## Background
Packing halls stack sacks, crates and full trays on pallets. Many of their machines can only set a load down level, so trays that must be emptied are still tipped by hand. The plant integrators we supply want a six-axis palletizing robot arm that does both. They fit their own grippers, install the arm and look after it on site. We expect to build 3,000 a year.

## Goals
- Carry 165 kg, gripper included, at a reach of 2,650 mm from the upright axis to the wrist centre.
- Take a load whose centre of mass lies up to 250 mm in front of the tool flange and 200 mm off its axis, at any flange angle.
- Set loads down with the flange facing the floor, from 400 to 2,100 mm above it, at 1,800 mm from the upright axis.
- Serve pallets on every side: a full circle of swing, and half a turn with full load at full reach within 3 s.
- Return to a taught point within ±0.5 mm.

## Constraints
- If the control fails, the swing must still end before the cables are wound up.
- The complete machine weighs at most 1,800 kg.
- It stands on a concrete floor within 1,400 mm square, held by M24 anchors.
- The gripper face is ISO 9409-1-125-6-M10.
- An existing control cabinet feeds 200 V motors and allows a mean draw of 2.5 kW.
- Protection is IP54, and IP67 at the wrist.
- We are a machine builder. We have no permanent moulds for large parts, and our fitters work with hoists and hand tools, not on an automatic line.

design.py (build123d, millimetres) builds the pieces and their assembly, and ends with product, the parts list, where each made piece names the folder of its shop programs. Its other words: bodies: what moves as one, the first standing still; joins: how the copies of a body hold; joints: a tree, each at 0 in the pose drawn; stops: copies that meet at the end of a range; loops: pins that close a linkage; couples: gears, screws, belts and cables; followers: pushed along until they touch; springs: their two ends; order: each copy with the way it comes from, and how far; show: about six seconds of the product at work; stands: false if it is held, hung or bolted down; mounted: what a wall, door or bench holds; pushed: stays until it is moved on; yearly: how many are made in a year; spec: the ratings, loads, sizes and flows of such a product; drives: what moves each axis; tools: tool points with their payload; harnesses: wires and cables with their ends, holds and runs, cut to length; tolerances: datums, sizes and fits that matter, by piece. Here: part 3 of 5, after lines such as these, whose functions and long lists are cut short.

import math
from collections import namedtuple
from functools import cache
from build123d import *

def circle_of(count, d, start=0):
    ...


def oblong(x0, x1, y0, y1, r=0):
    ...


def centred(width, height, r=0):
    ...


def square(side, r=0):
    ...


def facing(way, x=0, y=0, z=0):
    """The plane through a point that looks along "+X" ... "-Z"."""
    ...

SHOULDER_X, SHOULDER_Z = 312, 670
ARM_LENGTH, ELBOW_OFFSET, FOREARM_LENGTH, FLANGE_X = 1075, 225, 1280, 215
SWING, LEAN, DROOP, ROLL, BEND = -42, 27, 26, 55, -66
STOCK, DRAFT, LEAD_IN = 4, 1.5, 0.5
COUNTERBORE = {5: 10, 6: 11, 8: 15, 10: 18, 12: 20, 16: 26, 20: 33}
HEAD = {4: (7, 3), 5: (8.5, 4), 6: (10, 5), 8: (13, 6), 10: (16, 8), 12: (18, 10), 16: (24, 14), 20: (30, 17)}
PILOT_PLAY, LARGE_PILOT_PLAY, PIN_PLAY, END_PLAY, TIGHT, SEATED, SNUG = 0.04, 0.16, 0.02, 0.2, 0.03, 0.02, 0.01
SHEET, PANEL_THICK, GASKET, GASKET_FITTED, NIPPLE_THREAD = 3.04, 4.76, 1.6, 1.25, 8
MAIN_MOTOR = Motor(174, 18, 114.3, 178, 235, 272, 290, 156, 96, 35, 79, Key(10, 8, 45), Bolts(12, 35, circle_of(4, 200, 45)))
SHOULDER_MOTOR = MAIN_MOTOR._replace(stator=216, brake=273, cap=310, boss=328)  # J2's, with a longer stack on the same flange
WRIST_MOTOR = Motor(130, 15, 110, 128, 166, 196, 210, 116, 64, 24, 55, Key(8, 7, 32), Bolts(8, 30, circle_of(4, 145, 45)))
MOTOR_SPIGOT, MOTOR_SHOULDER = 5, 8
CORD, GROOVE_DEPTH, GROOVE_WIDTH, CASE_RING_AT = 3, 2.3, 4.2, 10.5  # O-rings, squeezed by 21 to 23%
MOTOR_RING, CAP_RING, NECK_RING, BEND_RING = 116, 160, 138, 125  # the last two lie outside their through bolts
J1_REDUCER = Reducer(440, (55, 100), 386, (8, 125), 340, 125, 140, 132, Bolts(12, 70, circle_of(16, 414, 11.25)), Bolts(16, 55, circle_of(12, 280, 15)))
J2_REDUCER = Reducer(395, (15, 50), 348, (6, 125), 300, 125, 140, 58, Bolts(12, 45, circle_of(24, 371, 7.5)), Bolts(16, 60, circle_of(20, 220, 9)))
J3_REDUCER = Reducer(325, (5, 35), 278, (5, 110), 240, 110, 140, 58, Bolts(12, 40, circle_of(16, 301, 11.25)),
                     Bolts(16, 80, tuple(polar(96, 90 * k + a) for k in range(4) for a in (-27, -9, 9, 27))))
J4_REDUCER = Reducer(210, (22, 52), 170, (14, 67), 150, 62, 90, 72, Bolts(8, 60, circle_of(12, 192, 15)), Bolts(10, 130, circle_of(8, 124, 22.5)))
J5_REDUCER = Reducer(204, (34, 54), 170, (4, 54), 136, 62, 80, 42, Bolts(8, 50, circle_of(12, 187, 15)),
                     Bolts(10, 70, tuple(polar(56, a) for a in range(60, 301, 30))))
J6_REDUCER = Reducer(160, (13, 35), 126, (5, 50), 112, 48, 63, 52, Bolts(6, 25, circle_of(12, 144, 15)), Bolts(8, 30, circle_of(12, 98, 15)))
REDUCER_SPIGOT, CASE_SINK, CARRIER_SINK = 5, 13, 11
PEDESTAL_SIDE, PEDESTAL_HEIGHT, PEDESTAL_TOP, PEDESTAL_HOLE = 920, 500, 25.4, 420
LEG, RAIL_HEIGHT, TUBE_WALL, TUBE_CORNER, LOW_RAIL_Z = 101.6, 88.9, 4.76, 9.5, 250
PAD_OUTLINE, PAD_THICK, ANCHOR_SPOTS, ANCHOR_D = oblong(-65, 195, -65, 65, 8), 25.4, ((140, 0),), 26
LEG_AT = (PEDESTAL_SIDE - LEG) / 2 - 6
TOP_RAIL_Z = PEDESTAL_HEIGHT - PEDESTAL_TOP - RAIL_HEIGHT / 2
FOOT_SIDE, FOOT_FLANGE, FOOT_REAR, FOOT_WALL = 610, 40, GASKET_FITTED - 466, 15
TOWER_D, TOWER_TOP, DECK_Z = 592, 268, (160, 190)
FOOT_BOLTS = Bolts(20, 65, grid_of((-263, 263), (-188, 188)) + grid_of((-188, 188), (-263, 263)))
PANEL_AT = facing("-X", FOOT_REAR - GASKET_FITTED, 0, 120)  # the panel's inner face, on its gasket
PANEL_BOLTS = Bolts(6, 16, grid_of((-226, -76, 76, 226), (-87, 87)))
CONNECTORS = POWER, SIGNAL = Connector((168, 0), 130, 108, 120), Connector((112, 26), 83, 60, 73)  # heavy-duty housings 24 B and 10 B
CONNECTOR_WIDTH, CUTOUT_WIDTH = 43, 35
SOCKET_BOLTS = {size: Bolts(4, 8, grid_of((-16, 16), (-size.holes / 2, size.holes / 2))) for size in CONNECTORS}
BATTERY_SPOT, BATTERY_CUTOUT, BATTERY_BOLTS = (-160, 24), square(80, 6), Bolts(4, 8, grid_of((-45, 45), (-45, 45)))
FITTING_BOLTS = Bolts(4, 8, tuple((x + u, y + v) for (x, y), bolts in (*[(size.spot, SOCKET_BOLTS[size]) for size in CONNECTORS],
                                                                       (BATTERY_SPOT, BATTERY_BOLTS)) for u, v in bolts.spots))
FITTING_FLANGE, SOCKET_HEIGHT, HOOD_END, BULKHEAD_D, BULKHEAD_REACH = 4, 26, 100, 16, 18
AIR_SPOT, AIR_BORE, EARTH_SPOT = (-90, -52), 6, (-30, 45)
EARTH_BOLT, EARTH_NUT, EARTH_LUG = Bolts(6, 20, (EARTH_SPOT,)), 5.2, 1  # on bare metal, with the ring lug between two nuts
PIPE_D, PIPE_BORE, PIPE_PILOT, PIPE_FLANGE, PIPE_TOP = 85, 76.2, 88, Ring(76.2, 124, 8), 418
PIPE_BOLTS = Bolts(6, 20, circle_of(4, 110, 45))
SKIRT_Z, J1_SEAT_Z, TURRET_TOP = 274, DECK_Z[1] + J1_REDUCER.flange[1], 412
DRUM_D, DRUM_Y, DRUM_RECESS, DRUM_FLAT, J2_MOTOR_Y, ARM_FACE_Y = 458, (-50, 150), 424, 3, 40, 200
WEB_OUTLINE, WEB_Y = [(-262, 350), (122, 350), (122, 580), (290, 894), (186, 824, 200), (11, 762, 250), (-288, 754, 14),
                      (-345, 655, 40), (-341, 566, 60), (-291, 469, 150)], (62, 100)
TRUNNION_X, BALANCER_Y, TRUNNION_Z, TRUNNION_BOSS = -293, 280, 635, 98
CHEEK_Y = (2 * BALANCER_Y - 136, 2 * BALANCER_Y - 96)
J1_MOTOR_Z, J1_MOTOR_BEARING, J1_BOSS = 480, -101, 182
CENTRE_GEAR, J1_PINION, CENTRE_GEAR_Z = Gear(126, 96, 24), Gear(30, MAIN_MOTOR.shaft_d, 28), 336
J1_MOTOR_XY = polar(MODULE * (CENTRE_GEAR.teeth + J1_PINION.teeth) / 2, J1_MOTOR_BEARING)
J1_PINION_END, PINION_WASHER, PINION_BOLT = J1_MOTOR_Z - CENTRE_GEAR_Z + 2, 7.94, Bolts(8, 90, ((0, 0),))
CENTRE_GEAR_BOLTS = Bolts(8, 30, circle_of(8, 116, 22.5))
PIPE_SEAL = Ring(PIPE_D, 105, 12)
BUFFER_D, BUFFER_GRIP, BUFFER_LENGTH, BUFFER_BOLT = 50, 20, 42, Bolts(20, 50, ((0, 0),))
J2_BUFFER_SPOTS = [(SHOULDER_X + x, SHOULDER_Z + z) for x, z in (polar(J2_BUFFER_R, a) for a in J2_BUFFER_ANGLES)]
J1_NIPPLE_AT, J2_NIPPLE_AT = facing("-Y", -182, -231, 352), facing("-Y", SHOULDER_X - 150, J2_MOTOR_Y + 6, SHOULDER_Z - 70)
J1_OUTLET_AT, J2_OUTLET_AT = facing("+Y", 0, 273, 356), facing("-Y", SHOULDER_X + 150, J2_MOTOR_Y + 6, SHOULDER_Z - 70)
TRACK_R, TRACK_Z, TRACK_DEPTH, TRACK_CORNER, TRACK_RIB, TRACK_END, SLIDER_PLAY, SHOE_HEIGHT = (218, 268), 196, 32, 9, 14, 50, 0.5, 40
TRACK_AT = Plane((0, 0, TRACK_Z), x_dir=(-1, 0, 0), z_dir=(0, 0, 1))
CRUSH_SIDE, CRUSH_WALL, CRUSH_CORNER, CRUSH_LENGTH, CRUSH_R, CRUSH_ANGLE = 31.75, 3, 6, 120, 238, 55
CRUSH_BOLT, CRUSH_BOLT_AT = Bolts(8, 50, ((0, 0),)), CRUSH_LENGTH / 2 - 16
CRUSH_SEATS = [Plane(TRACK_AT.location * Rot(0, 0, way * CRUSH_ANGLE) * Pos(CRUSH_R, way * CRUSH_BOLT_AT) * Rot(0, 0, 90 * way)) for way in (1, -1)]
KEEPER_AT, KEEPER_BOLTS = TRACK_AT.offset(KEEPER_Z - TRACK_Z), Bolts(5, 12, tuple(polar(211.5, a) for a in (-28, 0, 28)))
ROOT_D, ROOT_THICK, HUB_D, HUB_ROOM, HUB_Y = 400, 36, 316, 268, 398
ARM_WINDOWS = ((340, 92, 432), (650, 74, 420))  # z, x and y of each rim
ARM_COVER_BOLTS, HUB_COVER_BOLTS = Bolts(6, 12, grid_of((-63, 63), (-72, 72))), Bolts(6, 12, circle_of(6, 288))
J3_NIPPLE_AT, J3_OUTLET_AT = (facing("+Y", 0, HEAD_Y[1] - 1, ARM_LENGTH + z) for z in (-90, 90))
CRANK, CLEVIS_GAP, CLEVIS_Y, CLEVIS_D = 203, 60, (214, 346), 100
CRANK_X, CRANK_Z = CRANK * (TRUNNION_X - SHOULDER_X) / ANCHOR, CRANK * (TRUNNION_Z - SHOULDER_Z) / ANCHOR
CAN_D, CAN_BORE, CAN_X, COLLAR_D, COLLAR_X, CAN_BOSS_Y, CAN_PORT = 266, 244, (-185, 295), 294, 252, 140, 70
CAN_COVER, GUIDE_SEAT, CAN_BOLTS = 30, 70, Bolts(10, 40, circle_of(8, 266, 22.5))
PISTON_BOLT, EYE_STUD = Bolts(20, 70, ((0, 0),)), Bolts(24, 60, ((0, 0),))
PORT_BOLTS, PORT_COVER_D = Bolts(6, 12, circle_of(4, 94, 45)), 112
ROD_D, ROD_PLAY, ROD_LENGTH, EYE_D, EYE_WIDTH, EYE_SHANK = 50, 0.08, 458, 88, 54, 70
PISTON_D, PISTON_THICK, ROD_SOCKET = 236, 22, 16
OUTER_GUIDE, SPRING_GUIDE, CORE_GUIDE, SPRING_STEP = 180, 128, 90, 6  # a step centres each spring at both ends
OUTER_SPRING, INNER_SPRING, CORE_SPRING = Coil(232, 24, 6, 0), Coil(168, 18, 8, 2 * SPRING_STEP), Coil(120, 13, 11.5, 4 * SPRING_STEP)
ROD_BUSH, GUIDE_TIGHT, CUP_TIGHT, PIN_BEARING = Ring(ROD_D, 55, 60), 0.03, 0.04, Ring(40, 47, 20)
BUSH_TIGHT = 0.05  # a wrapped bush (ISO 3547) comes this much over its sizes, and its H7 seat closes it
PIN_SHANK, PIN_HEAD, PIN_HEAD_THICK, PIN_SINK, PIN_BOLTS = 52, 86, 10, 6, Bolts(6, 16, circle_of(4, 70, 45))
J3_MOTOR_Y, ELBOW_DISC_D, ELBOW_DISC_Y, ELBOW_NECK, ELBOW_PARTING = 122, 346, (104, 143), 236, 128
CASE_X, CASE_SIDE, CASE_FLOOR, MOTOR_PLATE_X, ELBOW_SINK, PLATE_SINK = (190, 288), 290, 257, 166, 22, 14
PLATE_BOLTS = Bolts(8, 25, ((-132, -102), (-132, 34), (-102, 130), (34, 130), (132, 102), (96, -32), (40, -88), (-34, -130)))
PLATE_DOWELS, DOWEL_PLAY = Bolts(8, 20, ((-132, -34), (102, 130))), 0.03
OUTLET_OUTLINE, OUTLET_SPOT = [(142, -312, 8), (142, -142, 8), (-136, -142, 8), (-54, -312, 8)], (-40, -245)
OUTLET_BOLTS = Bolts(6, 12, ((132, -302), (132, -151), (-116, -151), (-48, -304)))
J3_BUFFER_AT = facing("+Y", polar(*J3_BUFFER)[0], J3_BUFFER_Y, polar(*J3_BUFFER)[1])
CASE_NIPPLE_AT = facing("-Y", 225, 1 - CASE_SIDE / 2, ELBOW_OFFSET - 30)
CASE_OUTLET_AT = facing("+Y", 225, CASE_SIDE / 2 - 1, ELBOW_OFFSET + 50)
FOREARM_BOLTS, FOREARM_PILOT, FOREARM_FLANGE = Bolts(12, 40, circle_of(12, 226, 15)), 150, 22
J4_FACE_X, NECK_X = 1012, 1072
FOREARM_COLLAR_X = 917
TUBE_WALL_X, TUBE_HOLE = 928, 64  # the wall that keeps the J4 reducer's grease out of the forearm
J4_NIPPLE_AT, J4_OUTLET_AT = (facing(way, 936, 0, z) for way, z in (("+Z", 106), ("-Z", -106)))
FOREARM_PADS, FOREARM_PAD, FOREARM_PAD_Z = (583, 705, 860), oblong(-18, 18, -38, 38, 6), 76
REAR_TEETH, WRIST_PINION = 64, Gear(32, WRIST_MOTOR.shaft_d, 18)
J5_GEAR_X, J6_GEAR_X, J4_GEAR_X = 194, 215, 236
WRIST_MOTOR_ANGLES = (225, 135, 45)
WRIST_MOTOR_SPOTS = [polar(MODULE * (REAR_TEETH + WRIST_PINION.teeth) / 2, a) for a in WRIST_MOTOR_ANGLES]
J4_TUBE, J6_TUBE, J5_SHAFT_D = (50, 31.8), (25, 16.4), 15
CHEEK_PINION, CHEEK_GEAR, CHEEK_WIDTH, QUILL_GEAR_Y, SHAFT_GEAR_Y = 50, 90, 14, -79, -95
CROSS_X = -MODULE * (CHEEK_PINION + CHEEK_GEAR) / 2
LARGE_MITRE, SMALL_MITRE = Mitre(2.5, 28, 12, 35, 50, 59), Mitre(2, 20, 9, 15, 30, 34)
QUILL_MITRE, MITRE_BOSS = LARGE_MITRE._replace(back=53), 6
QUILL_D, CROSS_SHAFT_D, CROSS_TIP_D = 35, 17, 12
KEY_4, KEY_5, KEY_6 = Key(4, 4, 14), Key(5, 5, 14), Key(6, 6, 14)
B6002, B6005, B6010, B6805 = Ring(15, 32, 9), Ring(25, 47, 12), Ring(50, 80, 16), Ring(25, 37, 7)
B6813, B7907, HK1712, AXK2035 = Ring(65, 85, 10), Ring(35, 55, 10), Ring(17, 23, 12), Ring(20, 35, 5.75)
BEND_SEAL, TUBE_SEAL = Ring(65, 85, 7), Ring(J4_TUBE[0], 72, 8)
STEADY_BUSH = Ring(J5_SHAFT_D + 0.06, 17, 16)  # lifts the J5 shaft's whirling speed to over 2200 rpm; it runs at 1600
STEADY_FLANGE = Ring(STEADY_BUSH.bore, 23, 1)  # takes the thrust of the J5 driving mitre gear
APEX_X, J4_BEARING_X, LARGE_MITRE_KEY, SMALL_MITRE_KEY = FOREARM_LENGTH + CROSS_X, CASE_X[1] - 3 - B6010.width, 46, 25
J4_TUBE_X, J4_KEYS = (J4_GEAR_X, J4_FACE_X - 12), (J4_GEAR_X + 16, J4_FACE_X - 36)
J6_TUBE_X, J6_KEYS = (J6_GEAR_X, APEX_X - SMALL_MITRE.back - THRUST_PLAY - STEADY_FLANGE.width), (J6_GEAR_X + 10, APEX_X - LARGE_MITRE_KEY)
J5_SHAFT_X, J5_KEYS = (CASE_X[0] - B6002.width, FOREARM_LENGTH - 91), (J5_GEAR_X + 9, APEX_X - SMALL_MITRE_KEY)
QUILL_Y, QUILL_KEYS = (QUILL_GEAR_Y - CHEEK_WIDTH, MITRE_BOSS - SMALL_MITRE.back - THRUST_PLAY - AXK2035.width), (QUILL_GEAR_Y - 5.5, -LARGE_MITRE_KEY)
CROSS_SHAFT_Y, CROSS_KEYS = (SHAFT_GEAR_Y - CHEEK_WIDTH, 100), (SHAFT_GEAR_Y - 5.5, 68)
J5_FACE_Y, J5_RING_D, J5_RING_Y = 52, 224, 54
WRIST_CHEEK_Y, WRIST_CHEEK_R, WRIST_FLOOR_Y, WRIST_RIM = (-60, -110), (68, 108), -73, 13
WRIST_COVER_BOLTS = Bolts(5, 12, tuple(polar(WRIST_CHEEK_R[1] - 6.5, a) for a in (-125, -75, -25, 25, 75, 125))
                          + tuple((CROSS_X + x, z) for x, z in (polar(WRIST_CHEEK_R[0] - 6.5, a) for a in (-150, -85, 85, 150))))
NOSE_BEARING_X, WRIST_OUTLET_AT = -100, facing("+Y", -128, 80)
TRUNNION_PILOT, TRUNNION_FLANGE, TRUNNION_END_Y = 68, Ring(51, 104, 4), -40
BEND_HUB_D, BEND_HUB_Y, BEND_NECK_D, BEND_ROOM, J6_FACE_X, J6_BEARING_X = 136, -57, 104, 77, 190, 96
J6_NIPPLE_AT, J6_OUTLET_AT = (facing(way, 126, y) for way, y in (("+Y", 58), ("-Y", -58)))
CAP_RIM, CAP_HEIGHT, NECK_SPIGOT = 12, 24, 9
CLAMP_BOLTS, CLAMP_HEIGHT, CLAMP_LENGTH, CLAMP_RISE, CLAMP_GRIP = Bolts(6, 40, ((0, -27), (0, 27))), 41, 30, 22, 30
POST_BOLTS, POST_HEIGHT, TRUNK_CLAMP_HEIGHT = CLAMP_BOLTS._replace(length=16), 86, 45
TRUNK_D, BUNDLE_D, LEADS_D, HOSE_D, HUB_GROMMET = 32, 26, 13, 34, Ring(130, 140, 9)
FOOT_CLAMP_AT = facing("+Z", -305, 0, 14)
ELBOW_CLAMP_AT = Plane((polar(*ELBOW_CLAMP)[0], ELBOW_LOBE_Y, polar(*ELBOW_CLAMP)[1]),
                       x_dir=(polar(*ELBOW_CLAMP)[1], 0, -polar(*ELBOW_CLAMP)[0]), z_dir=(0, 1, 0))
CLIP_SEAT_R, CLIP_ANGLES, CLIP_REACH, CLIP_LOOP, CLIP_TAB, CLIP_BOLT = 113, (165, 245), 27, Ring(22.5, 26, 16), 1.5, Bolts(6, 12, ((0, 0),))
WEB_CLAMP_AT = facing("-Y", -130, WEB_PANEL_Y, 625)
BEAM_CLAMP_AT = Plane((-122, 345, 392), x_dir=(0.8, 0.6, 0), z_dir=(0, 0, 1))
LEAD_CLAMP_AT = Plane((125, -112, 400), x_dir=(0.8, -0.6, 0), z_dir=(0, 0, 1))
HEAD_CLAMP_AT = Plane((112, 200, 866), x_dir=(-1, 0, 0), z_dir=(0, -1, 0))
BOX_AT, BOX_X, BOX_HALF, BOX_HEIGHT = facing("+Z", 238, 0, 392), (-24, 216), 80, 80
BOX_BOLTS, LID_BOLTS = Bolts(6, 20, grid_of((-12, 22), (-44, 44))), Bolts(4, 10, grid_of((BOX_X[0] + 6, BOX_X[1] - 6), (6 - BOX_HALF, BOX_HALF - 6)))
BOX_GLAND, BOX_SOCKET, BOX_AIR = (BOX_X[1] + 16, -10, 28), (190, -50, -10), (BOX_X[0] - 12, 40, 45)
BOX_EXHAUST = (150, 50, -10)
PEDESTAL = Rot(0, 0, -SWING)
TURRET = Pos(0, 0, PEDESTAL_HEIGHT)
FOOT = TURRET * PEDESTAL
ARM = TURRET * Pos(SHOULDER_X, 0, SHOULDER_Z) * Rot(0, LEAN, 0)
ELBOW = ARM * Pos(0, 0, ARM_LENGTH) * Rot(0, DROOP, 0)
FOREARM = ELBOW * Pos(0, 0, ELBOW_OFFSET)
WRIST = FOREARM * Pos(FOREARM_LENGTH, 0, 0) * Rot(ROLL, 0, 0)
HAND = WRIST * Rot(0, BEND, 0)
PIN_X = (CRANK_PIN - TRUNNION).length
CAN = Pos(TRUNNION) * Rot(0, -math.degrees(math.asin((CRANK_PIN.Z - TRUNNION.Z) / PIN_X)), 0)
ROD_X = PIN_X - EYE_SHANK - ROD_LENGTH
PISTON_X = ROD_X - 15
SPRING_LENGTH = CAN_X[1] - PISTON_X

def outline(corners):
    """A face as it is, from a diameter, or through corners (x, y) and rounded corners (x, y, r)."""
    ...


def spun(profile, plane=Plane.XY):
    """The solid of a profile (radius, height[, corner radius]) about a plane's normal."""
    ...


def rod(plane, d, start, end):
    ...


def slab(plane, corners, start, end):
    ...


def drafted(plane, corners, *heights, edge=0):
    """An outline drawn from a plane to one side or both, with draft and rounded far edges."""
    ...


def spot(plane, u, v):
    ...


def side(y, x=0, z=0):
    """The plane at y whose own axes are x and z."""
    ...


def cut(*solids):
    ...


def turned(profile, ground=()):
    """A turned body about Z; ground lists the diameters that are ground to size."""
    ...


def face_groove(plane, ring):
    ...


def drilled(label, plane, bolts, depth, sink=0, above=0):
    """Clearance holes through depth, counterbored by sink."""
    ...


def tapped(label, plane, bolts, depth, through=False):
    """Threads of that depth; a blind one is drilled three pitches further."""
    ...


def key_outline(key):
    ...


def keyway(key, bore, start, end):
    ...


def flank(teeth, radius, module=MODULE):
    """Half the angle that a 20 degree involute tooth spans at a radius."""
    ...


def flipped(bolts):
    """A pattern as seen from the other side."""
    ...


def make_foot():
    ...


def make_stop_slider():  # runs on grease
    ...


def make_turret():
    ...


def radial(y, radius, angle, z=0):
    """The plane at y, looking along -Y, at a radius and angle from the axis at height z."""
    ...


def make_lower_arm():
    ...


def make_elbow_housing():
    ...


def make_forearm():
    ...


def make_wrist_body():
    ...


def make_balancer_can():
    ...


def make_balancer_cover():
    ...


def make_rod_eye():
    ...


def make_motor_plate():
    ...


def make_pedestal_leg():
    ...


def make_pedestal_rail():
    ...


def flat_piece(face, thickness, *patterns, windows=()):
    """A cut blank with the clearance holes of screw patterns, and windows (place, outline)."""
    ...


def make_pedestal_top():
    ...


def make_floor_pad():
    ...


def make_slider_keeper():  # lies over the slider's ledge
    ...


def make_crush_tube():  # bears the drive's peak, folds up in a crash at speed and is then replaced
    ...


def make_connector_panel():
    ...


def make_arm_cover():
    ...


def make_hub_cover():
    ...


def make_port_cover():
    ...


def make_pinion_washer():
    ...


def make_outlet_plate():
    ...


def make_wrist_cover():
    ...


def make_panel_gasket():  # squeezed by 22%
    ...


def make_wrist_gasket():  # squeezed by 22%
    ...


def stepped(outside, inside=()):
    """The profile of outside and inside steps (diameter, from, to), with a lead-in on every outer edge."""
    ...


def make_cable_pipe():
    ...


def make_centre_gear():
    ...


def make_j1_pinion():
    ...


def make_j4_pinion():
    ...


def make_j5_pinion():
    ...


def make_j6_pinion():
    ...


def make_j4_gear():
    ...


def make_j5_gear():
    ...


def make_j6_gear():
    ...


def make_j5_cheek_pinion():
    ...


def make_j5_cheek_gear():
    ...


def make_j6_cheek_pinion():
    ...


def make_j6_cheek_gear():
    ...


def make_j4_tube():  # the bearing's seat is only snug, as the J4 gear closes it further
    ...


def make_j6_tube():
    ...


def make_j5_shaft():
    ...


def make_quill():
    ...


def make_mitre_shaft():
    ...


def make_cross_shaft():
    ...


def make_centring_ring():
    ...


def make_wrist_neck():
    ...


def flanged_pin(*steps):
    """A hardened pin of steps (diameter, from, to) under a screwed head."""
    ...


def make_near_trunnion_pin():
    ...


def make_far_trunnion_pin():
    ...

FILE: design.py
def make_crank_pin():
    return flanged_pin((PIN_BEARING.bore, 0, CLEVIS_Y[1] - CLEVIS_Y[0] - 8))


def make_piston():
    socket = ROD_X - PISTON_X
    with BuildPart() as piston:
        turned(stepped([(PISTON_D, -PISTON_THICK, 0), (OUTER_GUIDE, 0, SPRING_STEP), (SPRING_GUIDE, SPRING_STEP, 2 * SPRING_STEP),
                        (CORE_GUIDE, 2 * SPRING_STEP, socket + ROD_SOCKET)],
                       [(22, -PISTON_THICK, socket), (ROD_D + 0.2, socket, socket + ROD_SOCKET)]))
    return piston.part


def make_rod_guide():
    start = CAN_COVER - ROD_BUSH.width
    with BuildPart() as guide:
        turned(stepped([(CORE_GUIDE, start, -2 * SPRING_STEP), (SPRING_GUIDE, -2 * SPRING_STEP, -SPRING_STEP), (OUTER_GUIDE, -SPRING_STEP, 0),
                        (GUIDE_SEAT + GUIDE_TIGHT, 0, CAN_COVER)],
                       [(ROD_BUSH.outside, start, CAN_COVER)]))
    return guide.part


def make_balancer_rod():
    with BuildPart() as bar:
        add(rod(Plane.XY, ROD_D - ROD_PLAY, 0, ROD_LENGTH))
        tapped("piston thread", facing("-Z"), PISTON_BOLT, 38)
        tapped("eye thread", Plane.XY.offset(ROD_LENGTH), EYE_STUD, 38)
    return bar.part


def ring_of(bore, outside, width):
    with BuildPart() as ring:
        with BuildSketch():
            Circle(outside / 2)
            Circle(bore / 2, mode=Mode.SUBTRACT)
        extrude(amount=width)
    return ring.part


def coil_spring(coil):
    return ring_of(coil.outside - 2 * coil.wire, coil.outside, SPRING_LENGTH - coil.shorter)


def make_outer_spring():
    return coil_spring(OUTER_SPRING)


def make_inner_spring():  # wound left-handed between the two right-handed ones, so that they can't catch
    return coil_spring(INNER_SPRING)


def make_core_spring():
    return coil_spring(CORE_SPRING)

# ---- Bought: servo motors, flange face at z = 0 and shaft along +z
def polygon_of(sides, across, r=0):
    return [(*place, r) for place in circle_of(sides, across / math.cos(math.pi / sides), 180 / sides)]


def power_socket(motor):
    return motor.square / 2 + 18, 0, 26 - motor.brake


def encoder_socket(motor):
    return motor.cap_d / 2 + 14, 0, -(motor.brake + motor.cap) / 2 - 4


@cache
def motor_frame(motor):
    x, _, z = power_socket(motor)
    with BuildPart() as frame:
        add(slab(Plane.XY, square(motor.square, 8), -motor.flange, 0))
        add(spun(stepped([(motor.pilot - PILOT_PLAY, -1, MOTOR_SPIGOT)])))
        add(slab(Plane.XY, polygon_of(8, motor.square - 4, 14), -motor.stator, -motor.flange))
        add(slab(Plane.XY, polygon_of(8, motor.square - 10, 30), -motor.brake, -motor.stator))
        add([slab(facing("+X", z=z), square(38, 4), 0, x - 12), rod(facing("+X", z=z), 23, 0, x)])
        cut(*[rod(Plane.XY, d, *ends) for d, *ends in ((motor.shaft_d + 6.06, -motor.brake, MOTOR_SPIGOT),
                                                       (motor.square - 20, 12 - motor.stator, -24), (motor.square - 44, 10 - motor.brake, -motor.stator))])
        face_groove(Plane.XY, MOTOR_RING)
        drilled("flange holes", Plane.XY, motor.bolts, motor.flange)
    return frame.part


@cache
def motor_stator(motor):
    with BuildPart() as stator:
        turned(stepped([(motor.square - 20, 12 - motor.stator, -24)], [(motor.rotor_d + 2, 12 - motor.stator, -24)]))
    return stator.part


@cache
def motor_brake(motor):
    with BuildPart() as brake:
        turned(stepped([(motor.square - 44, 10 - motor.brake, -motor.stator)], [(motor.shaft_d + 7, 10 - motor.brake, -motor.stator)]))
    return brake.part


@cache
def motor_rotor(motor):
    journal, start, end = motor.shaft_d + 6, 12 + END_PLAY - motor.stator, -24 - END_PLAY
    key_at = Plane((motor.shaft_d / 2, 0, MOTOR_SHOULDER + 2 + motor.key.length / 2), x_dir=(0, 0, 1), z_dir=(1, 0, 0))
    with BuildPart() as rotor:
        turned(stepped([(journal, -motor.brake - 12, start), (journal + 12, start, start + 8), (motor.rotor_d, start + 8, end - 8),
                        (journal + 12, end - 8, end), (journal, end, MOTOR_SHOULDER), (motor.shaft_d, MOTOR_SHOULDER, motor.shaft)]))
        add(slab(key_at, key_outline(motor.key), -motor.key.height / 2, motor.key.height / 2))
        if motor is MAIN_MOTOR:
            tapped("centre thread", Plane.XY.offset(motor.shaft), PINION_BOLT, 24)
    return rotor.part


@cache
def motor_encoder(motor):
    rear, (x, _, z) = facing("-Z", z=-motor.brake), encoder_socket(motor)
    with BuildPart() as cap:
        add(drafted(rear, polygon_of(10, motor.cap_d, 20), motor.cap - motor.brake, edge=6))
        add(drafted(rear, motor.cap_d * 0.46, motor.boss - motor.brake, edge=4))
        add(drafted(rear, oblong(10, x - 10, -15, 15, 5), motor.boss - motor.brake - 6, edge=3))
        add(rod(facing("+X", z=z), 14, 0, x))
        cut(rod(rear, motor.cap_d - 50, 0, 20))
    return cap.part


# ---- Bought: cycloidal reducers, output face at z = 0 and body along -z
def face_ring(pilot):
    """The bore of the O-ring that lies round a pilot."""
    return pilot + 2


def case_ring(reducer):
    return reducer.body_d - 5


def main_races(reducer, play):
    """The carrier's outside, with the two shoulders on which its main bearings run."""
    d, first, last = reducer.carrier_d + 2 * play, -reducer.body[0] - 5, 5 - min(reducer.body[1], reducer.length)
    race = reducer.length / 8
    levels = (-reducer.length - 400 * play, last - play, last + race + play, first - race - play, first + play, 0)
    return [(0, levels[0]), *[(d / 2 + 4 * (k % 2), z) for k in range(5) for z in levels[k : k + 2]], (0, 0)]

def reducer_case(reducer, sink=0, threaded=False, capped=False):
    body, (first, last) = reducer.body_d - (LARGE_PILOT_PLAY if reducer.body_d > 250 else PILOT_PLAY), reducer.flange
    steps = [(body, -reducer.body[1], -last), (reducer.flange_d, -last, -first), (body, -first, -reducer.body[0])]
    with BuildPart() as case:
        turned(stepped([step for step in steps if step[1] < step[2]]))
        cut(spun(main_races(reducer, 0.03)))
        if capped:
            face_groove(facing("-Z", z=-last), CAP_RING)
        else:
            cut(spun(oblong(reducer.body_d / 2 - GROOVE_DEPTH, reducer.body_d / 2, -GROOVE_WIDTH / 2, GROOVE_WIDTH / 2), Plane.XY.offset(-last - CASE_RING_AT)))
        if threaded:
            tapped("case threads", facing("-Z", z=-last), reducer.case_bolts, 20)
        else:
            drilled("case holes", Plane.XY.offset(-first), reducer.case_bolts, last - first, sink=sink)
    return case.part


def reducer_carrier(reducer, sink=0, ring=0):
    middle = -reducer.length / 2
    with BuildPart() as carrier:
        turned(main_races(reducer, 0))
        add(spun(stepped([(reducer.spigot - PILOT_PLAY, -1, REDUCER_SPIGOT)])))
        cut(rod(Plane.XY, reducer.bore, -reducer.length, REDUCER_SPIGOT), rod(Plane.XY, reducer.bore + 12, middle - 5, middle + 5))
        face_groove(Plane.XY, ring or face_ring(reducer.spigot))
        if sink:
            drilled("carrier holes", facing("-Z", z=-reducer.length), reducer.carrier_bolts, reducer.length, sink=sink)
        else:
            tapped("carrier threads", Plane.XY, reducer.carrier_bolts, 2 * reducer.carrier_bolts.thread)
    return carrier.part


def reducer_input(reducer, start, end, bore=0, key=None):
    middle = -reducer.length / 2
    with BuildPart() as hub:
        add([rod(Plane.XY, reducer.bore - 0.06, start, end), rod(Plane.XY, reducer.bore + 11, middle - 4.95, middle + 4.95)])
        if bore:
            cut(rod(Plane.XY, bore, start, end))
        if key:
            keyway(key, bore, start, end)
    return hub.part


def j1_reducer_input():
    top = DECK_Z[1] - CENTRE_GEAR_Z
    with BuildPart() as hub:
        add(reducer_input(J1_REDUCER, top, -30, PIPE_D + 5))
        add(spun(stepped([(CENTRE_GEAR.bore - PILOT_PLAY, top - 6, top + 1)], [(PIPE_D + 5, top - 6, top + 1)])))
        tapped("centre gear threads", facing("-Z", z=top), CENTRE_GEAR_BOLTS, 18)
    return hub.part


def j6_reducer_input():
    levels = [x - J6_FACE_X for x in (LARGE_MITRE.front + 1, LARGE_MITRE.back, J6_BEARING_X, J6_BEARING_X + B6010.width)] + [-J6_REDUCER.length - 3]
    key_at = Plane((J6_TUBE[0] / 2, 0, LARGE_MITRE_KEY - J6_FACE_X), x_dir=(0, 0, 1), z_dir=(1, 0, 0))
    with BuildPart() as shaft:
        add(reducer_input(J6_REDUCER, levels[-1], -6))
        turned(stepped([(d, *levels[k : k + 2]) for k, d in enumerate((J6_TUBE[0], 32, B6010.bore, B6010.bore + 6))]))
        add(slab(key_at, key_outline(KEY_6), -KEY_6.height / 2, KEY_6.height / 2))
    return shaft.part


@cache
def mitre_gear(mitre, shaft, key, gap_first=False):
    """A stock mitre gear with its apex at the origin and its hub along +z."""
    module, pitch_r, virtual = mitre.module, mitre.module * mitre.teeth / 2, mitre.teeth * math.sqrt(2)
    bore, toe = shaft - (TIGHT if shaft > CROSS_TIP_D else SEATED), 1 - mitre.face / (pitch_r * math.sqrt(2))
    heel = lambda height: (pitch_r + height * module / math.sqrt(2), pitch_r - height * module / math.sqrt(2))
    half = lambda height: (r := module * (virtual / 2 + height)) * math.radians(flank(virtual, r, module))
    section = [Vector(heel(h)[0], way * half(h), heel(h)[1]) for way in (1, -1) for h in (-1.5, -0.6, 0.2, 1)[::way]]
    tooth = Solid.make_loft([Wire.make_polygon([p * size for p in section]) for size in (toe + 0.01, 0.99)], ruled=True)
    (r, z), boss = heel(-1.25), bore / 2 + key.height
    dish = [(r * toe - 2, z * toe), (r * toe - 2, mitre.front), (bore / 2, mitre.front)] if mitre.front > z * toe else [(bore / 2, z * toe)]
    with BuildPart() as gear:
        turned([(bore / 2, mitre.back), (boss, mitre.back), (boss, mitre.back - MITRE_BOSS), (mitre.hub_d / 2, mitre.back - MITRE_BOSS),
                (mitre.hub_d / 2, z + 1.5), (r - 1.5, z + 1.5), (r, z), (r * toe, z * toe), *dish])
        with PolarLocations(0, mitre.teeth, 180 / mitre.teeth * gap_first):
            add(tooth)
        keyway(key, shaft, 0, mitre.back)
    return gear.part


# ---- Bought: bearings, seals, keys and screws
@cache
def inner_ring(size):
    return ring_of(size.bore, size.bore + 0.32 * (size.outside - size.bore), size.width)


@cache
def outer_ring(size):
    """With its balls and seals, which stand back from both faces."""
    race, land, r = size.bore / 2 + 0.16 * (size.outside - size.bore) + 0.02, size.outside / 2 - 0.1 * (size.outside - size.bore), size.outside / 2
    with BuildPart() as ring:
        turned([(race, 0.5), (land, 0.5), (land, 0), (r - 0.3, 0), (r, 0.3), (r, size.width - 0.3), (r - 0.3, size.width),
                (land, size.width), (land, size.width - 0.5), (race, size.width - 0.5)])
    return ring.part


@cache
def needle_bearing(size):
    return ring_of(size.bore + 0.03, size.outside, size.width)


def rod_bush():
    return ring_of(ROD_BUSH.bore + BUSH_TIGHT, ROD_BUSH.outside + BUSH_TIGHT, ROD_BUSH.width)


def steady_bush():  # a mandrel sizes its bore once the mitre gear is on the tube
    bore, outside, length = STEADY_BUSH
    with BuildPart() as bush:
        turned(stepped([(outside + BUSH_TIGHT, -length, 0), (STEADY_FLANGE.outside, 0, STEADY_FLANGE.width)], [(bore, -length, STEADY_FLANGE.width)]))
    return bush.part


@cache
def lip_seal(size):
    lip, r = size.bore / 2, size.outside / 2
    with BuildPart() as seal:
        turned([(r, 0), (r, size.width), (lip + 2, size.width), (lip, 2), (lip, 1), (lip + 2, 1),
                (lip + 4, size.width - 2), (r - 2, size.width - 2), (r - 2, 0)])
    return seal.part


@cache
def o_ring(bore):
    with BuildPart() as ring:
        Torus((bore + CORD) / 2, CORD / 2)
    return ring.part


@cache
def parallel_key(key):
    with BuildPart() as piece:
        add(slab(Plane((0, 0, 0), x_dir=(0, 0, 1), z_dir=(1, 0, 0)), key_outline(key), -key.height / 2, key.height / 2))
    return piece.part


@cache
def socket_screw(thread, length, button=False):
    (head, key), r = HEAD[thread], thread / 2
    crown = [(0.95 * thread, 0), (0.95 * thread, 0.1 * thread), (0.8 * thread, 0.3 * thread),
             (0.38 * thread, 0.55 * thread)] if button else [(head / 2, 0), (head / 2, 0.9 * thread), (head / 2 - 0.1 * thread, thread)]
    top = crown[-1][1]
    with BuildPart() as screw:
        turned([(0, -length), (r - 0.6, -length), (r, 0.6 - length), (r, 0), *crown, (0, top)])
        cut(slab(Plane.XY, polygon_of(6, key - button), 0.45 * top, top))
    return screw.part


@cache
def plain_pin(d, start, end):
    with BuildPart() as pin:
        turned(stepped([(d, start, end)]))
    return pin.part


@cache
def hex_nut(thread, across, height):
    with BuildPart() as nut:
        add(slab(Plane.XY, polygon_of(6, across), 0, height))
        cut(rod(Plane.XY, thread, 0, height))
    return nut.part


@cache
def grease_nipple():
    with BuildPart() as nipple:
        add(slab(Plane.XY, polygon_of(6, 11), 0, 4))
        turned([(0, -6), (NIPPLE_THREAD / 2, -6), (NIPPLE_THREAD / 2, 4), (2.2, 7), (3.3, 9), (2.2, 11), (0, 11)])
    return nipple.part


@cache
def grease_plug():
    with BuildPart() as plug:
        turned(stepped([(NIPPLE_THREAD, -6, 0), (12, 0, 4)]))
        cut(slab(Plane.XY, polygon_of(6, 4), 0.5, 4))
    return plug.part


@cache
def buffer(length):
    """Urethane on a steel sleeve."""
    with BuildPart() as piece:
        turned(stepped([(BUFFER_D, 0, length)], [(BUFFER_BOLT.thread + 1, 0, BUFFER_GRIP), (COUNTERBORE[BUFFER_BOLT.thread], BUFFER_GRIP, length)]))
    return piece.part


# ---- Bought: clamps, sockets and boxes
@cache
def cable_clamp(height, bundle, threaded=False):
    """A two-part block clamp; the bundle runs along x, CLAMP_RISE under its top."""
    with BuildPart() as clamp:
        add(slab(Plane.XY, oblong(-CLAMP_LENGTH / 2, CLAMP_LENGTH / 2, -35, 35, 6), 0, height))
        cut(rod(facing("+X", z=height - CLAMP_RISE), bundle, -CLAMP_LENGTH, CLAMP_LENGTH))
        if threaded:
            tapped("inserts", facing("-Z"), POST_BOLTS, 16)
        else:
            drilled("screw holes", Plane.XY.offset(height), CLAMP_BOLTS, height, sink=height - CLAMP_GRIP)
    return clamp.part


@cache
def conduit_clip():
    """A P-clip; the conduit runs along y."""
    (bore, outside, width), loop = CLIP_LOOP, facing("+Y", CLIP_REACH, 0, CLIP_LOOP.outside / 2 + 0.5)
    with BuildPart() as clip:
        flat_piece(outline(oblong(-6, CLIP_REACH, -width / 2, width / 2, 2)), CLIP_TAB, CLIP_BOLT)
        add(rod(loop, outside, -width / 2, width / 2))
        cut(rod(loop, bore, -width, width))
    return clip.part


def hub_grommet():
    with BuildPart() as grommet:
        turned(stepped([(HUB_GROMMET.outside + 12, -3, 0), (HUB_GROMMET.outside, 0, SHEET), (HUB_GROMMET.outside + 12, SHEET, SHEET + 3)],
                       [(HUB_GROMMET.bore, -3, SHEET + 3)]))
    return grommet.part


@cache
def panel_socket(size):
    with BuildPart() as socket:
        flat_piece(outline(centred(CONNECTOR_WIDTH, size.holes + 10, 4)), FITTING_FLANGE, SOCKET_BOLTS[size])
        add(slab(Plane.XY, centred(CUTOUT_WIDTH - 1, size.cutout - 1, 3), -16, SOCKET_HEIGHT))
        add(slab(Plane.XY, centred(CUTOUT_WIDTH + 0.2, 16), SOCKET_HEIGHT - 6, SOCKET_HEIGHT - 3))
    return socket.part


def supply_hood(size):
    with BuildPart() as hood:
        add(drafted(Plane.XY.offset(SOCKET_HEIGHT - 12), centred(CONNECTOR_WIDTH, size.hood, 8), 66, edge=5))
        add(slab(Plane.XY, polygon_of(6, 30), SOCKET_HEIGHT, HOOD_END))
        cut(panel_socket(size))
    return hood.part


def battery_box():
    with BuildPart() as box:
        flat_piece(outline(square(102, 6)), FITTING_FLANGE, BATTERY_BOLTS)
        add(slab(Plane.XY, square(78, 6), -58, 16))
        add(spun([(0, 16), (34, 16), (32, 24), (9, 24), (9, 32), (0, 32)]))
    return box.part


def bulkhead(bore=0):
    with BuildPart() as fitting:
        add([slab(Plane.XY, polygon_of(6, 22), 0, 6), rod(Plane.XY, BULKHEAD_D, -BULKHEAD_REACH, BULKHEAD_REACH)])
        if bore:
            cut(rod(Plane.XY, bore, -BULKHEAD_REACH, BULKHEAD_REACH))
    return fitting.part


def valve_box():
    (x0, x1), half, height = BOX_X, BOX_HALF, BOX_HEIGHT
    with BuildPart() as box:
        add(slab(Plane.XY, oblong(x0, x1, -half, half, 5), 0, height))
        cut(slab(Plane.XY, oblong(x0 + 3, x1 - 3, 3 - half, half - 3, 28), 3, height))
        add([slab(facing("+X", *BOX_GLAND), polygon_of(6, 42), -18, 0), rod(facing("-Z", *BOX_SOCKET), 16, -11, 0), rod(facing("-X", *BOX_AIR), 14, -13, 0)])
        add(rod(facing("-Z", *BOX_EXHAUST), 16, -11, 0))
        cut(rod(facing("-Z", *BOX_EXHAUST), 10, -14, 0))
        cut(rod(facing("-X", *BOX_AIR), AIR_BORE, -16, 0), *[rod(spot(facing("+X", *BOX_GLAND), *place), AIR_BORE, -20, 0) for place in circle_of(4, 14, 45)])
        drilled("floor holes", Plane.XY.offset(3), BOX_BOLTS, 3)
        tapped("lid threads", Plane.XY.offset(height), LID_BOLTS, 10)
    return box.part


def valve_box_lid():
    with BuildPart() as lid:
        flat_piece(outline(oblong(*BOX_X, -BOX_HALF, BOX_HALF, 5)), 3, LID_BOLTS)
    return lid.part


def valve_block():  # comes piped and wired to the fittings of its box
    with BuildPart() as block:
        flat_piece(outline(oblong(-19, 170, -52, 52, 4)), 6, BOX_BOLTS)
        with Locations(*[(x, 0, 30) for x in range(60, 151, 30)]):
            Box(24, 96, 48)
    return block.part


# ---- Places
def on(frame, plane, lift=0, turn=0):
    return frame * plane.location * Pos(0, 0, lift) * Rot(0, 0, turn)


def screws(place, bolts, lift=0, button=False):
    return [place * Pos(*s, lift) * socket_screw(bolts.thread, bolts.length, button) for s in bolts.spots]


def case_seal(place, reducer):
    return place * Pos(0, 0, -reducer.flange[1] - CASE_RING_AT)


def meshed(teeth, turn, pinion_teeth, toward):
    """The angle at which a pinion, lying toward that way, meshes with a gear that is turned so."""
    return toward + 180 + ((toward - turn) * teeth + 180) / pinion_teeth


def axial(x):
    """On the forearm's axis, turned with the wrist."""
    return on(WRIST, facing("+X", x - FOREARM_LENGTH))


FLIP, SUNK = Rot(180, 0, 0), Pos(0, 0, -GROOVE_DEPTH / 2)
QUARTERS = [PEDESTAL * Rot(0, 0, 90 * k) for k in range(4)]
PADS = [PEDESTAL * Pos(x * LEG_AT, y * LEG_AT) * Rot(0, 0, 0 if x > 0 else 90 * y) for x, y in ((1, 1), (-1, 1), (-1, -1), (1, -1))]
PANEL = on(FOOT, PANEL_AT, PANEL_THICK)
J1_AT, J2_AT, J3_AT = on(TURRET, facing("-Z", z=DECK_Z[1])), on(TURRET,
                                                                facing("+Y", SHOULDER_X, ARM_FACE_Y, SHOULDER_Z)), on(ARM, side(ARM_FACE_Y, 0, ARM_LENGTH))
J4_AT, J5_AT, J6_AT = on(FOREARM, facing("+X", J4_FACE_X)), on(WRIST, side(J5_FACE_Y)), on(HAND, facing("+X", J6_FACE_X))
J1_OUT, J2_OUT, J3_OUT = on(FOOT, facing("-Z", z=DECK_Z[1])), on(ARM, facing("+Y", y=ARM_FACE_Y)), on(ELBOW, side(ARM_FACE_Y))
J4_OUT, J5_OUT = axial(J4_FACE_X), on(HAND, side(J5_FACE_Y))
MAIN_SEATS = [on(TURRET, facing("-Z", *J1_MOTOR_XY, J1_MOTOR_Z)), on(TURRET, facing("+Y", SHOULDER_X, J2_MOTOR_Y, SHOULDER_Z)),
              on(ELBOW, facing("+Y", y=J3_MOTOR_Y))]
MAIN_MOTORS = [seat * Rot(0, 0, turn) for seat, turn in zip(MAIN_SEATS, (180, 90, 180))]
MAIN_ROTORS = [MAIN_SEATS[0] * Rot(0, 0, -meshed(CENTRE_GEAR.teeth, 0, J1_PINION.teeth, J1_MOTOR_BEARING)), *MAIN_SEATS[1:]]
WRIST_SEATS = [on(FOREARM, facing("+X", MOTOR_PLATE_X, *place)) for place in WRIST_MOTOR_SPOTS]
WRIST_MOTORS = [seat * Rot(0, 0, turn) for seat, turn in zip(WRIST_SEATS, (0, 90, 0))]
WRIST_ROTORS = [seat * Rot(0, 0, meshed(REAR_TEETH, ROLL, WRIST_PINION.teeth, toward)) for seat, toward in zip(WRIST_SEATS, WRIST_MOTOR_ANGLES)]
CENTRE_GEAR_AT = TURRET * Pos(0, 0, CENTRE_GEAR_Z)
REAR_CROSS, FRONT_CROSS = on(WRIST, facing("+Y", CROSS_X)), on(WRIST, facing("+Y"), turn=180 / CHEEK_GEAR)
CROSSES, APEX = (REAR_CROSS, FRONT_CROSS), axial(APEX_X) * FLIP
J6_INPUT = on(HAND, facing("+X"), turn=180 / CHEEK_GEAR - BEND)
ALONG_CAN = on(CAN, facing("+X"))
PINS = [on(TURRET, facing("+Y", TRUNNION_X, WEB_Y[0], TRUNNION_Z)), on(TURRET, side(CHEEK_Y[1], TRUNNION_X, TRUNNION_Z)),
        on(ARM, side(CLEVIS_Y[1], CRANK_X, CRANK_Z))]
PIN_BEARINGS = [on(CAN, facing("+Y", x, y)) for x, y in ((0, -CAN_BOSS_Y), (0, CAN_BOSS_Y - PIN_BEARING.width), (PIN_X, -PIN_BEARING.width - 3), (PIN_X, 3))]
ARM_COVERS, HUB_COVER = [on(ARM, facing("+Y", x, y, z)) for z, x, y in ARM_WINDOWS], on(ARM, facing("+Y", y=HUB_Y))
BUFFERS = [*[on(TURRET, facing("+Y", x, DRUM_Y[1], z)) for x, z in J2_BUFFER_SPOTS], on(ELBOW, J3_BUFFER_AT)]
CLAMPS = [on(TURRET, WEB_CLAMP_AT), on(TURRET, BEAM_CLAMP_AT), on(ARM, HEAD_CLAMP_AT), on(ELBOW, ELBOW_CLAMP_AT)]
POSTS = [on(FOOT, FOOT_CLAMP_AT), *[cover * FLIP * Rot(0, 0, 90) for cover in ARM_COVERS]]
HOSE_CLAMP, LEAD_CLAMP = FOREARM * Pos(FOREARM_PADS[1], 0, FOREARM_PAD_Z), on(TURRET, LEAD_CLAMP_AT)
CLIPS = [on(ELBOW, radial(J3_MOTOR_Y, CLIP_SEAT_R, angle)) for angle in CLIP_ANGLES]
BOX, CASE_FRONT = on(ELBOW, BOX_AT), on(FOREARM, facing("+X", CASE_X[1]))
BULKHEADS = [PANEL * Pos(*AIR_SPOT), CASE_FRONT * Pos(*OUTLET_SPOT, SHEET)]
NIPPLES = [on(TURRET, J1_NIPPLE_AT), on(TURRET, J2_NIPPLE_AT), on(ARM, J3_NIPPLE_AT), on(ELBOW, CASE_NIPPLE_AT),
           J5_AT * FLIP * Pos(0, 0, J5_REDUCER.flange[1] + CAP_HEIGHT), on(FOREARM, J4_NIPPLE_AT), on(HAND, J6_NIPPLE_AT)]
OUTLETS = [on(TURRET, J1_OUTLET_AT), on(TURRET, J2_OUTLET_AT), on(ARM, J3_OUTLET_AT), on(ELBOW, CASE_OUTLET_AT), on(WRIST, WRIST_OUTLET_AT),
           on(FOREARM, J4_OUTLET_AT), on(HAND, J6_OUTLET_AT)]
SEATS_6002 = [axial(J5_SHAFT_X[0]), axial(FOREARM_LENGTH + NOSE_BEARING_X)]
SEATS_6005 = [axial(NECK_X + NECK_SPIGOT - k * B6005.width) for k in (2, 1)]
SEATS_6010 = [axial(J4_BEARING_X), J6_INPUT * Pos(0, 0, J6_BEARING_X)]
SEATS_7907 = [cross * Pos(0, 0, WRIST_FLOOR_Y + k * B7907.width) for cross in CROSSES for k in (1, 0)]
SEAT_6813 = FRONT_CROSS * Pos(0, 0, TRUNNION_END_Y - B6813.width)
KEYS_5 = [*[axial(x) * Pos(J5_SHAFT_D / 2) for x in J5_KEYS], REAR_CROSS * Pos(CROSS_SHAFT_D / 2, 0, CROSS_KEYS[0]),
          FRONT_CROSS * Pos(CROSS_SHAFT_D / 2, 0, CROSS_KEYS[0])]
KEYS_6 = [*[axial(x) * Pos(J4_TUBE[0] / 2) for x in J4_KEYS], *[axial(x) * Pos(J6_TUBE[0] / 2) for x in J6_KEYS],
          *[cross * Pos(QUILL_D / 2, 0, y) for cross in CROSSES for y in QUILL_KEYS]]

if __name__ == "__main__":
    leg, rail, pad, arm_cover, quill, washer = make_pedestal_leg(), make_pedestal_rail(), make_floor_pad(), make_arm_cover(), make_quill(), ring_of(21, 37, 3)
    crush_tube = make_crush_tube()
    assembly = Compound(children=[
        *[place * pad for place in PADS],  # Floor pad
        *[place * Pos(LEG_AT, LEG_AT, PAD_THICK) * leg for place in QUARTERS],  # Pedestal leg
        *[on(place, facing("+X", 0, LEG_AT, z)) * rail for z in (LOW_RAIL_Z, TOP_RAIL_Z) for place in QUARTERS],  # Pedestal rail
        FOOT * Pos(0, 0, -PEDESTAL_TOP) * make_pedestal_top(),  # Pedestal top-1
        FOOT * make_foot(),  # Foot-1
        *[FOOT * Pos(*s, FOOT_FLANGE) * washer for s in FOOT_BOLTS.spots],  # Foot washer
        *screws(FOOT, FOOT_BOLTS, FOOT_FLANGE + 3),  # Foot screw
        on(FOOT, TRACK_AT, -TRACK_Z) * make_stop_slider(),  # Stop slider-1
        on(FOOT, KEEPER_AT) * make_slider_keeper(),  # Slider keeper-1
        *screws(on(FOOT, KEEPER_AT), KEEPER_BOLTS, SHEET, button=True),  # Keeper screw, thread lock
        *[on(FOOT, seat) * facing("+X", -CRUSH_BOLT_AT, 0, CRUSH_SIDE / 2).location * crush_tube for seat in CRUSH_SEATS],  # Crush tube
        *[s for seat in CRUSH_SEATS for s in screws(on(FOOT, seat), CRUSH_BOLT, CRUSH_SIDE)],  # Crush tube screw
        on(FOOT, PANEL_AT, -GASKET_FITTED) * make_panel_gasket(),  # Panel gasket-1
        on(FOOT, PANEL_AT) * make_connector_panel(),  # Connector panel-1
        *screws(PANEL, PANEL_BOLTS),  # Panel screw
        PANEL * Pos(*POWER.spot) * panel_socket(POWER),  # Power socket-1
        PANEL * Pos(*SIGNAL.spot) * panel_socket(SIGNAL),  # Signal socket-1
        PANEL * Pos(*POWER.spot) * supply_hood(POWER),  # Power plug-1
        PANEL * Pos(*SIGNAL.spot) * supply_hood(SIGNAL),  # Signal plug-1
        PANEL * Pos(*BATTERY_SPOT) * battery_box(),  # Encoder backup box-1
        *screws(PANEL, FITTING_BOLTS, FITTING_FLANGE),  # Fitting screw
        *screws(PANEL, EARTH_BOLT),  # Earth screw
        *[PANEL * Pos(*EARTH_SPOT, -PANEL_THICK - z) * FLIP * hex_nut(6, 10, EARTH_NUT) for z in (0, EARTH_NUT + EARTH_LUG)],  # Earth nut
        BULKHEADS[0] * bulkhead(AIR_BORE),  # Air inlet-1
        BULKHEADS[1] * bulkhead(),  # Tool socket-1
        *[place * Pos(0, 0, -wall) * FLIP * hex_nut(BULKHEAD_D, 22, 5) for place, wall in zip(BULKHEADS, (PANEL_THICK, SHEET))],  # Bulkhead nut
        FOOT * Pos(0, 0, DECK_Z[0]) * make_cable_pipe(),  # Cable pipe-1
        *screws(on(FOOT, facing("-Z", z=DECK_Z[0])), PIPE_BOLTS, PIPE_FLANGE.width),  # Pipe screw
        TURRET * Pos(0, 0, TURRET_TOP - PIPE_SEAL.width - 1) * lip_seal(PIPE_SEAL),  # Pipe seal-1
        J1_AT * reducer_case(J1_REDUCER),  # J1 reducer case-1
        J1_OUT * reducer_carrier(J1_REDUCER),  # J1 reducer carrier-1
        J1_AT * j1_reducer_input(),  # J1 reducer input-1
        *screws(J1_AT, J1_REDUCER.case_bolts, -J1_REDUCER.flange[0]),  # J1 case screw
        *screws(J1_OUT, J1_REDUCER.carrier_bolts, DECK_Z[1] - DECK_Z[0]),  # J1 carrier screw
        CENTRE_GEAR_AT * make_centre_gear(),  # Centre gear-1
        *screws(CENTRE_GEAR_AT, CENTRE_GEAR_BOLTS, CENTRE_GEAR.width - 9),  # Centre gear screw
        MAIN_ROTORS[0] * make_j1_pinion(),  # J1 pinion-1
        MAIN_ROTORS[0] * Pos(0, 0, J1_PINION_END) * make_pinion_washer(),  # Pinion washer-1
        *screws(MAIN_ROTORS[0], PINION_BOLT, J1_PINION_END + PINION_WASHER),  # Pinion screw
        TURRET * make_turret(),  # Turret-1
        *[place * motor_frame(MAIN_MOTOR) for place in MAIN_MOTORS[::2]],  # Main motor frame
        *[place * motor_stator(MAIN_MOTOR) for place in MAIN_MOTORS[::2]],  # Main motor stator
        *[place * motor_rotor(MAIN_MOTOR) for place in MAIN_ROTORS[::2]],  # Main motor rotor
        *[place * motor_brake(MAIN_MOTOR) for place in MAIN_MOTORS[::2]],  # Main motor brake
        *[place * motor_encoder(MAIN_MOTOR) for place in MAIN_MOTORS[::2]],  # Main motor encoder
        MAIN_MOTORS[1] * motor_frame(SHOULDER_MOTOR),  # Shoulder motor frame-1
        MAIN_MOTORS[1] * motor_stator(SHOULDER_MOTOR),  # Shoulder motor stator-1
        MAIN_ROTORS[1] * motor_rotor(SHOULDER_MOTOR),  # Shoulder motor rotor-1
        MAIN_MOTORS[1] * motor_brake(SHOULDER_MOTOR),  # Shoulder motor brake-1
        MAIN_MOTORS[1] * motor_encoder(SHOULDER_MOTOR),  # Shoulder motor encoder-1
        *[s for place in MAIN_MOTORS for s in screws(place * FLIP, MAIN_MOTOR.bolts, MAIN_MOTOR.flange)],  # Main motor screw
        *[place * motor_frame(WRIST_MOTOR) for place in WRIST_MOTORS],  # Wrist motor frame
        *[place * motor_stator(WRIST_MOTOR) for place in WRIST_MOTORS],  # Wrist motor stator
        *[place * motor_rotor(WRIST_MOTOR) for place in WRIST_ROTORS],  # Wrist motor rotor
        *[place * motor_brake(WRIST_MOTOR) for place in WRIST_MOTORS],  # Wrist motor brake
        *[place * motor_encoder(WRIST_MOTOR) for place in WRIST_MOTORS],  # Wrist motor encoder
        *[s for place in WRIST_MOTORS for s in screws(place * FLIP, WRIST_MOTOR.bolts, WRIST_MOTOR.flange)],  # Wrist motor screw
        *[place * SUNK * o_ring(MOTOR_RING) for place in MAIN_MOTORS + WRIST_MOTORS],  # Motor O ring
        J2_AT * reducer_case(J2_REDUCER, CASE_SINK),  # J2 reducer case-1
        J2_OUT * reducer_carrier(J2_REDUCER),  # J2 reducer carrier-1
        J2_AT * reducer_input(J2_REDUCER, J2_MOTOR_Y + MOTOR_SHOULDER - ARM_FACE_Y, -10, MAIN_MOTOR.shaft_d, MAIN_MOTOR.key),  # J2 reducer input-1
        *screws(J2_AT, J2_REDUCER.case_bolts, -J2_REDUCER.flange[0] - CASE_SINK),  # J2 case screw
        *screws(J2_OUT, J2_REDUCER.carrier_bolts, ROOT_THICK),  # J2 carrier screw
        ARM * make_lower_arm(),  # Lower arm-1
        *[place * arm_cover for place in ARM_COVERS],  # Arm cover
        *[s for place in ARM_COVERS for s in screws(place, ARM_COVER_BOLTS, SHEET)],  # Arm cover screw
        HUB_COVER * make_hub_cover(),  # Hub cover-1
        HUB_COVER * hub_grommet(),  # Hub grommet-1
        *screws(HUB_COVER, HUB_COVER_BOLTS, SHEET),  # Hub cover screw
        *[place * buffer(BUFFER_LENGTH) for place in BUFFERS],  # Buffer
        *[s for place in BUFFERS for s in screws(place, BUFFER_BOLT, BUFFER_GRIP)],  # Buffer screw
        CAN * make_balancer_can(),  # Balancer can-1

        ALONG_CAN * Pos(0, 0, CAN_X[1]) * make_balancer_cover(),  # Balancer cover-1
        *screws(ALONG_CAN, CAN_BOLTS, CAN_X[1] + CAN_COVER - 11),  # Balancer screw
        ALONG_CAN * Pos(0, 0, CAN_X[0] - STOCK - SHEET) * make_port_cover(),  # Port cover-1
        *screws(ALONG_CAN * FLIP, PORT_BOLTS, STOCK + SHEET - CAN_X[0]),  # Port screw
        ALONG_CAN * Pos(0, 0, CAN_X[1]) * make_rod_guide(),  # Rod guide-1
        ALONG_CAN * Pos(0, 0, CAN_X[1] + CAN_COVER - ROD_BUSH.width) * rod_bush(),  # Rod bush-1
        ALONG_CAN * Pos(0, 0, PISTON_X) * make_outer_spring(),  # Outer spring-1
        ALONG_CAN * Pos(0, 0, PISTON_X + SPRING_STEP) * make_inner_spring(),  # Inner spring-1
        ALONG_CAN * Pos(0, 0, PISTON_X + 2 * SPRING_STEP) * make_core_spring(),  # Core spring-1
        ALONG_CAN * Pos(0, 0, PISTON_X) * make_piston(),  # Spring piston-1
        *screws(ALONG_CAN * FLIP, PISTON_BOLT, PISTON_THICK - PISTON_X),  # Piston screw
        ALONG_CAN * Pos(0, 0, ROD_X) * make_balancer_rod(),  # Balancer rod-1
        ALONG_CAN * Pos(0, 0, PIN_X - EYE_SHANK + 27) * plain_pin(EYE_STUD.thread, -EYE_STUD.length, 0),  # Eye stud-1
        CAN * Pos(PIN_X) * make_rod_eye(),  # Rod eye-1
        *[place * needle_bearing(PIN_BEARING) for place in PIN_BEARINGS],  # Pin needle bearing
        PINS[0] * make_near_trunnion_pin(),  # Near trunnion pin-1
        PINS[1] * make_far_trunnion_pin(),  # Far trunnion pin-1
        PINS[2] * make_crank_pin(),  # Crank pin-1
        *[s for place in PINS for s in screws(place * FLIP, PIN_BOLTS, PIN_HEAD_THICK - PIN_SINK)],  # Pin screw
        J3_AT * reducer_case(J3_REDUCER, CASE_SINK),  # J3 reducer case-1
        J3_OUT * reducer_carrier(J3_REDUCER),  # J3 reducer carrier-1
        J3_OUT * reducer_input(J3_REDUCER, -100, ARM_FACE_Y - J3_MOTOR_Y - MOTOR_SHOULDER, MAIN_MOTOR.shaft_d, MAIN_MOTOR.key),  # J3 reducer input-1
        *screws(J3_AT, J3_REDUCER.case_bolts, -J3_REDUCER.flange[0] - CASE_SINK),  # J3 case screw
        *screws(J3_OUT, J3_REDUCER.carrier_bolts, ARM_FACE_Y - J3_MOTOR_Y - ELBOW_SINK),  # J3 carrier screw
        ELBOW * make_elbow_housing(),  # Elbow housing-1
        FOREARM * make_motor_plate(),  # Motor plate-1
        *[on(FOREARM, facing("+X", CASE_X[0] - 9, *s)) * plain_pin(PLATE_DOWELS.thread, 0, PLATE_DOWELS.length) for s in PLATE_DOWELS.spots],  # Plate dowel
        *screws(on(FOREARM, facing("-X", MOTOR_PLATE_X)), flipped(PLATE_BOLTS), -PLATE_SINK),  # Motor plate screw
        CASE_FRONT * make_outlet_plate(),  # Outlet plate-1
        *screws(CASE_FRONT, OUTLET_BOLTS, SHEET),  # Outlet screw
        CASE_FRONT * Pos(0, 0, -3) * make_centring_ring(),  # Centring ring-1
        FOREARM * make_forearm(),  # Forearm-1
        on(FOREARM, facing("-X", TUBE_WALL_X - 1)) * lip_seal(TUBE_SEAL),  # Tube seal-1
        *screws(CASE_FRONT, FOREARM_BOLTS, FOREARM_FLANGE),  # Forearm screw
        WRIST_ROTORS[0] * make_j4_pinion(),  # J4 pinion-1
        WRIST_ROTORS[1] * make_j5_pinion(),  # J5 pinion-1
        WRIST_ROTORS[2] * make_j6_pinion(),  # J6 pinion-1
        axial(J4_GEAR_X) * make_j4_gear(),  # J4 gear-1
        axial(J5_GEAR_X + WRIST_PINION.width) * FLIP * make_j5_gear(),  # J5 gear-1
        axial(J6_GEAR_X) * make_j6_gear(),  # J6 gear-1
        axial(0) * make_j4_tube(),  # J4 tube-1
        axial(0) * make_j5_shaft(),  # J5 shaft-1
        axial(0) * make_j6_tube(),  # J6 tube-1
        J4_AT * reducer_case(J4_REDUCER, threaded=True),  # J4 reducer case-1
        J4_OUT * reducer_carrier(J4_REDUCER, CARRIER_SINK, NECK_RING),  # J4 reducer carrier-1
        J4_OUT * reducer_input(J4_REDUCER, -J4_REDUCER.length, -4, J4_TUBE[0], KEY_6),  # J4 reducer input-1
        *screws(J4_AT * FLIP, J4_REDUCER.case_bolts, J4_FACE_X - FOREARM_COLLAR_X),  # J4 case screw
        *screws(J4_OUT * FLIP, J4_REDUCER.carrier_bolts, J4_REDUCER.length - CARRIER_SINK),  # J4 carrier screw
        J4_OUT * make_wrist_neck(),  # Wrist neck-1
        WRIST * make_wrist_body(),  # Wrist body-1
        on(WRIST, side(WRIST_CHEEK_Y[1])) * make_wrist_gasket(),  # Wrist gasket-1
        on(WRIST, side(WRIST_CHEEK_Y[1]), GASKET_FITTED) * make_wrist_cover(),  # Wrist cover-1
        *screws(on(WRIST, side(WRIST_CHEEK_Y[1])), WRIST_COVER_BOLTS, GASKET_FITTED + SHEET),  # Wrist cover screw
        APEX * mitre_gear(SMALL_MITRE, J5_SHAFT_D, KEY_5),  # J5 driving mitre gear-1
        REAR_CROSS * FLIP * mitre_gear(SMALL_MITRE, CROSS_TIP_D, KEY_4, True),  # J5 driven mitre gear-1
        *[place * mitre_gear(LARGE_MITRE, J6_TUBE[0], KEY_6) for place in (APEX, J6_INPUT)],  # J6 shaft mitre gear
        *[cross * FLIP * mitre_gear(QUILL_MITRE, QUILL_D, KEY_6, True) for cross in CROSSES],  # J6 quill mitre gear
        *[cross * quill for cross in CROSSES],  # Quill
        REAR_CROSS * make_mitre_shaft(),  # Mitre shaft-1
        FRONT_CROSS * make_cross_shaft(),  # Cross shaft-1
        REAR_CROSS * Pos(0, 0, CROSS_SHAFT_Y[0]) * make_j5_cheek_pinion(),  # J5 cheek pinion-1
        FRONT_CROSS * Pos(0, 0, CROSS_SHAFT_Y[0]) * make_j5_cheek_gear(),  # J5 cheek gear-1
        REAR_CROSS * Pos(0, 0, QUILL_Y[0]) * make_j6_cheek_pinion(),  # J6 cheek pinion-1
        FRONT_CROSS * Pos(0, 0, QUILL_Y[0]) * make_j6_cheek_gear(),  # J6 cheek gear-1
        REAR_CROSS * Pos(CROSS_TIP_D / 2, 0, -SMALL_MITRE_KEY) * parallel_key(KEY_4),  # Key 4-1
        *[place * parallel_key(KEY_5) for place in KEYS_5],  # Key 5
        *[place * parallel_key(KEY_6) for place in KEYS_6],  # Key 6
        *[place * inner_ring(B6002) for place in SEATS_6002],  # Bearing 6002 inner
        *[place * outer_ring(B6002) for place in SEATS_6002],  # Bearing 6002 outer
        *[place * inner_ring(B6005) for place in SEATS_6005],  # Bearing 6005 inner
        *[place * outer_ring(B6005) for place in SEATS_6005],  # Bearing 6005 outer
        *[place * inner_ring(B6010) for place in SEATS_6010],  # Bearing 6010 inner
        *[place * outer_ring(B6010) for place in SEATS_6010],  # Bearing 6010 outer
        axial(J4_GEAR_X) * inner_ring(B6805),  # Bearing 6805 inner-1
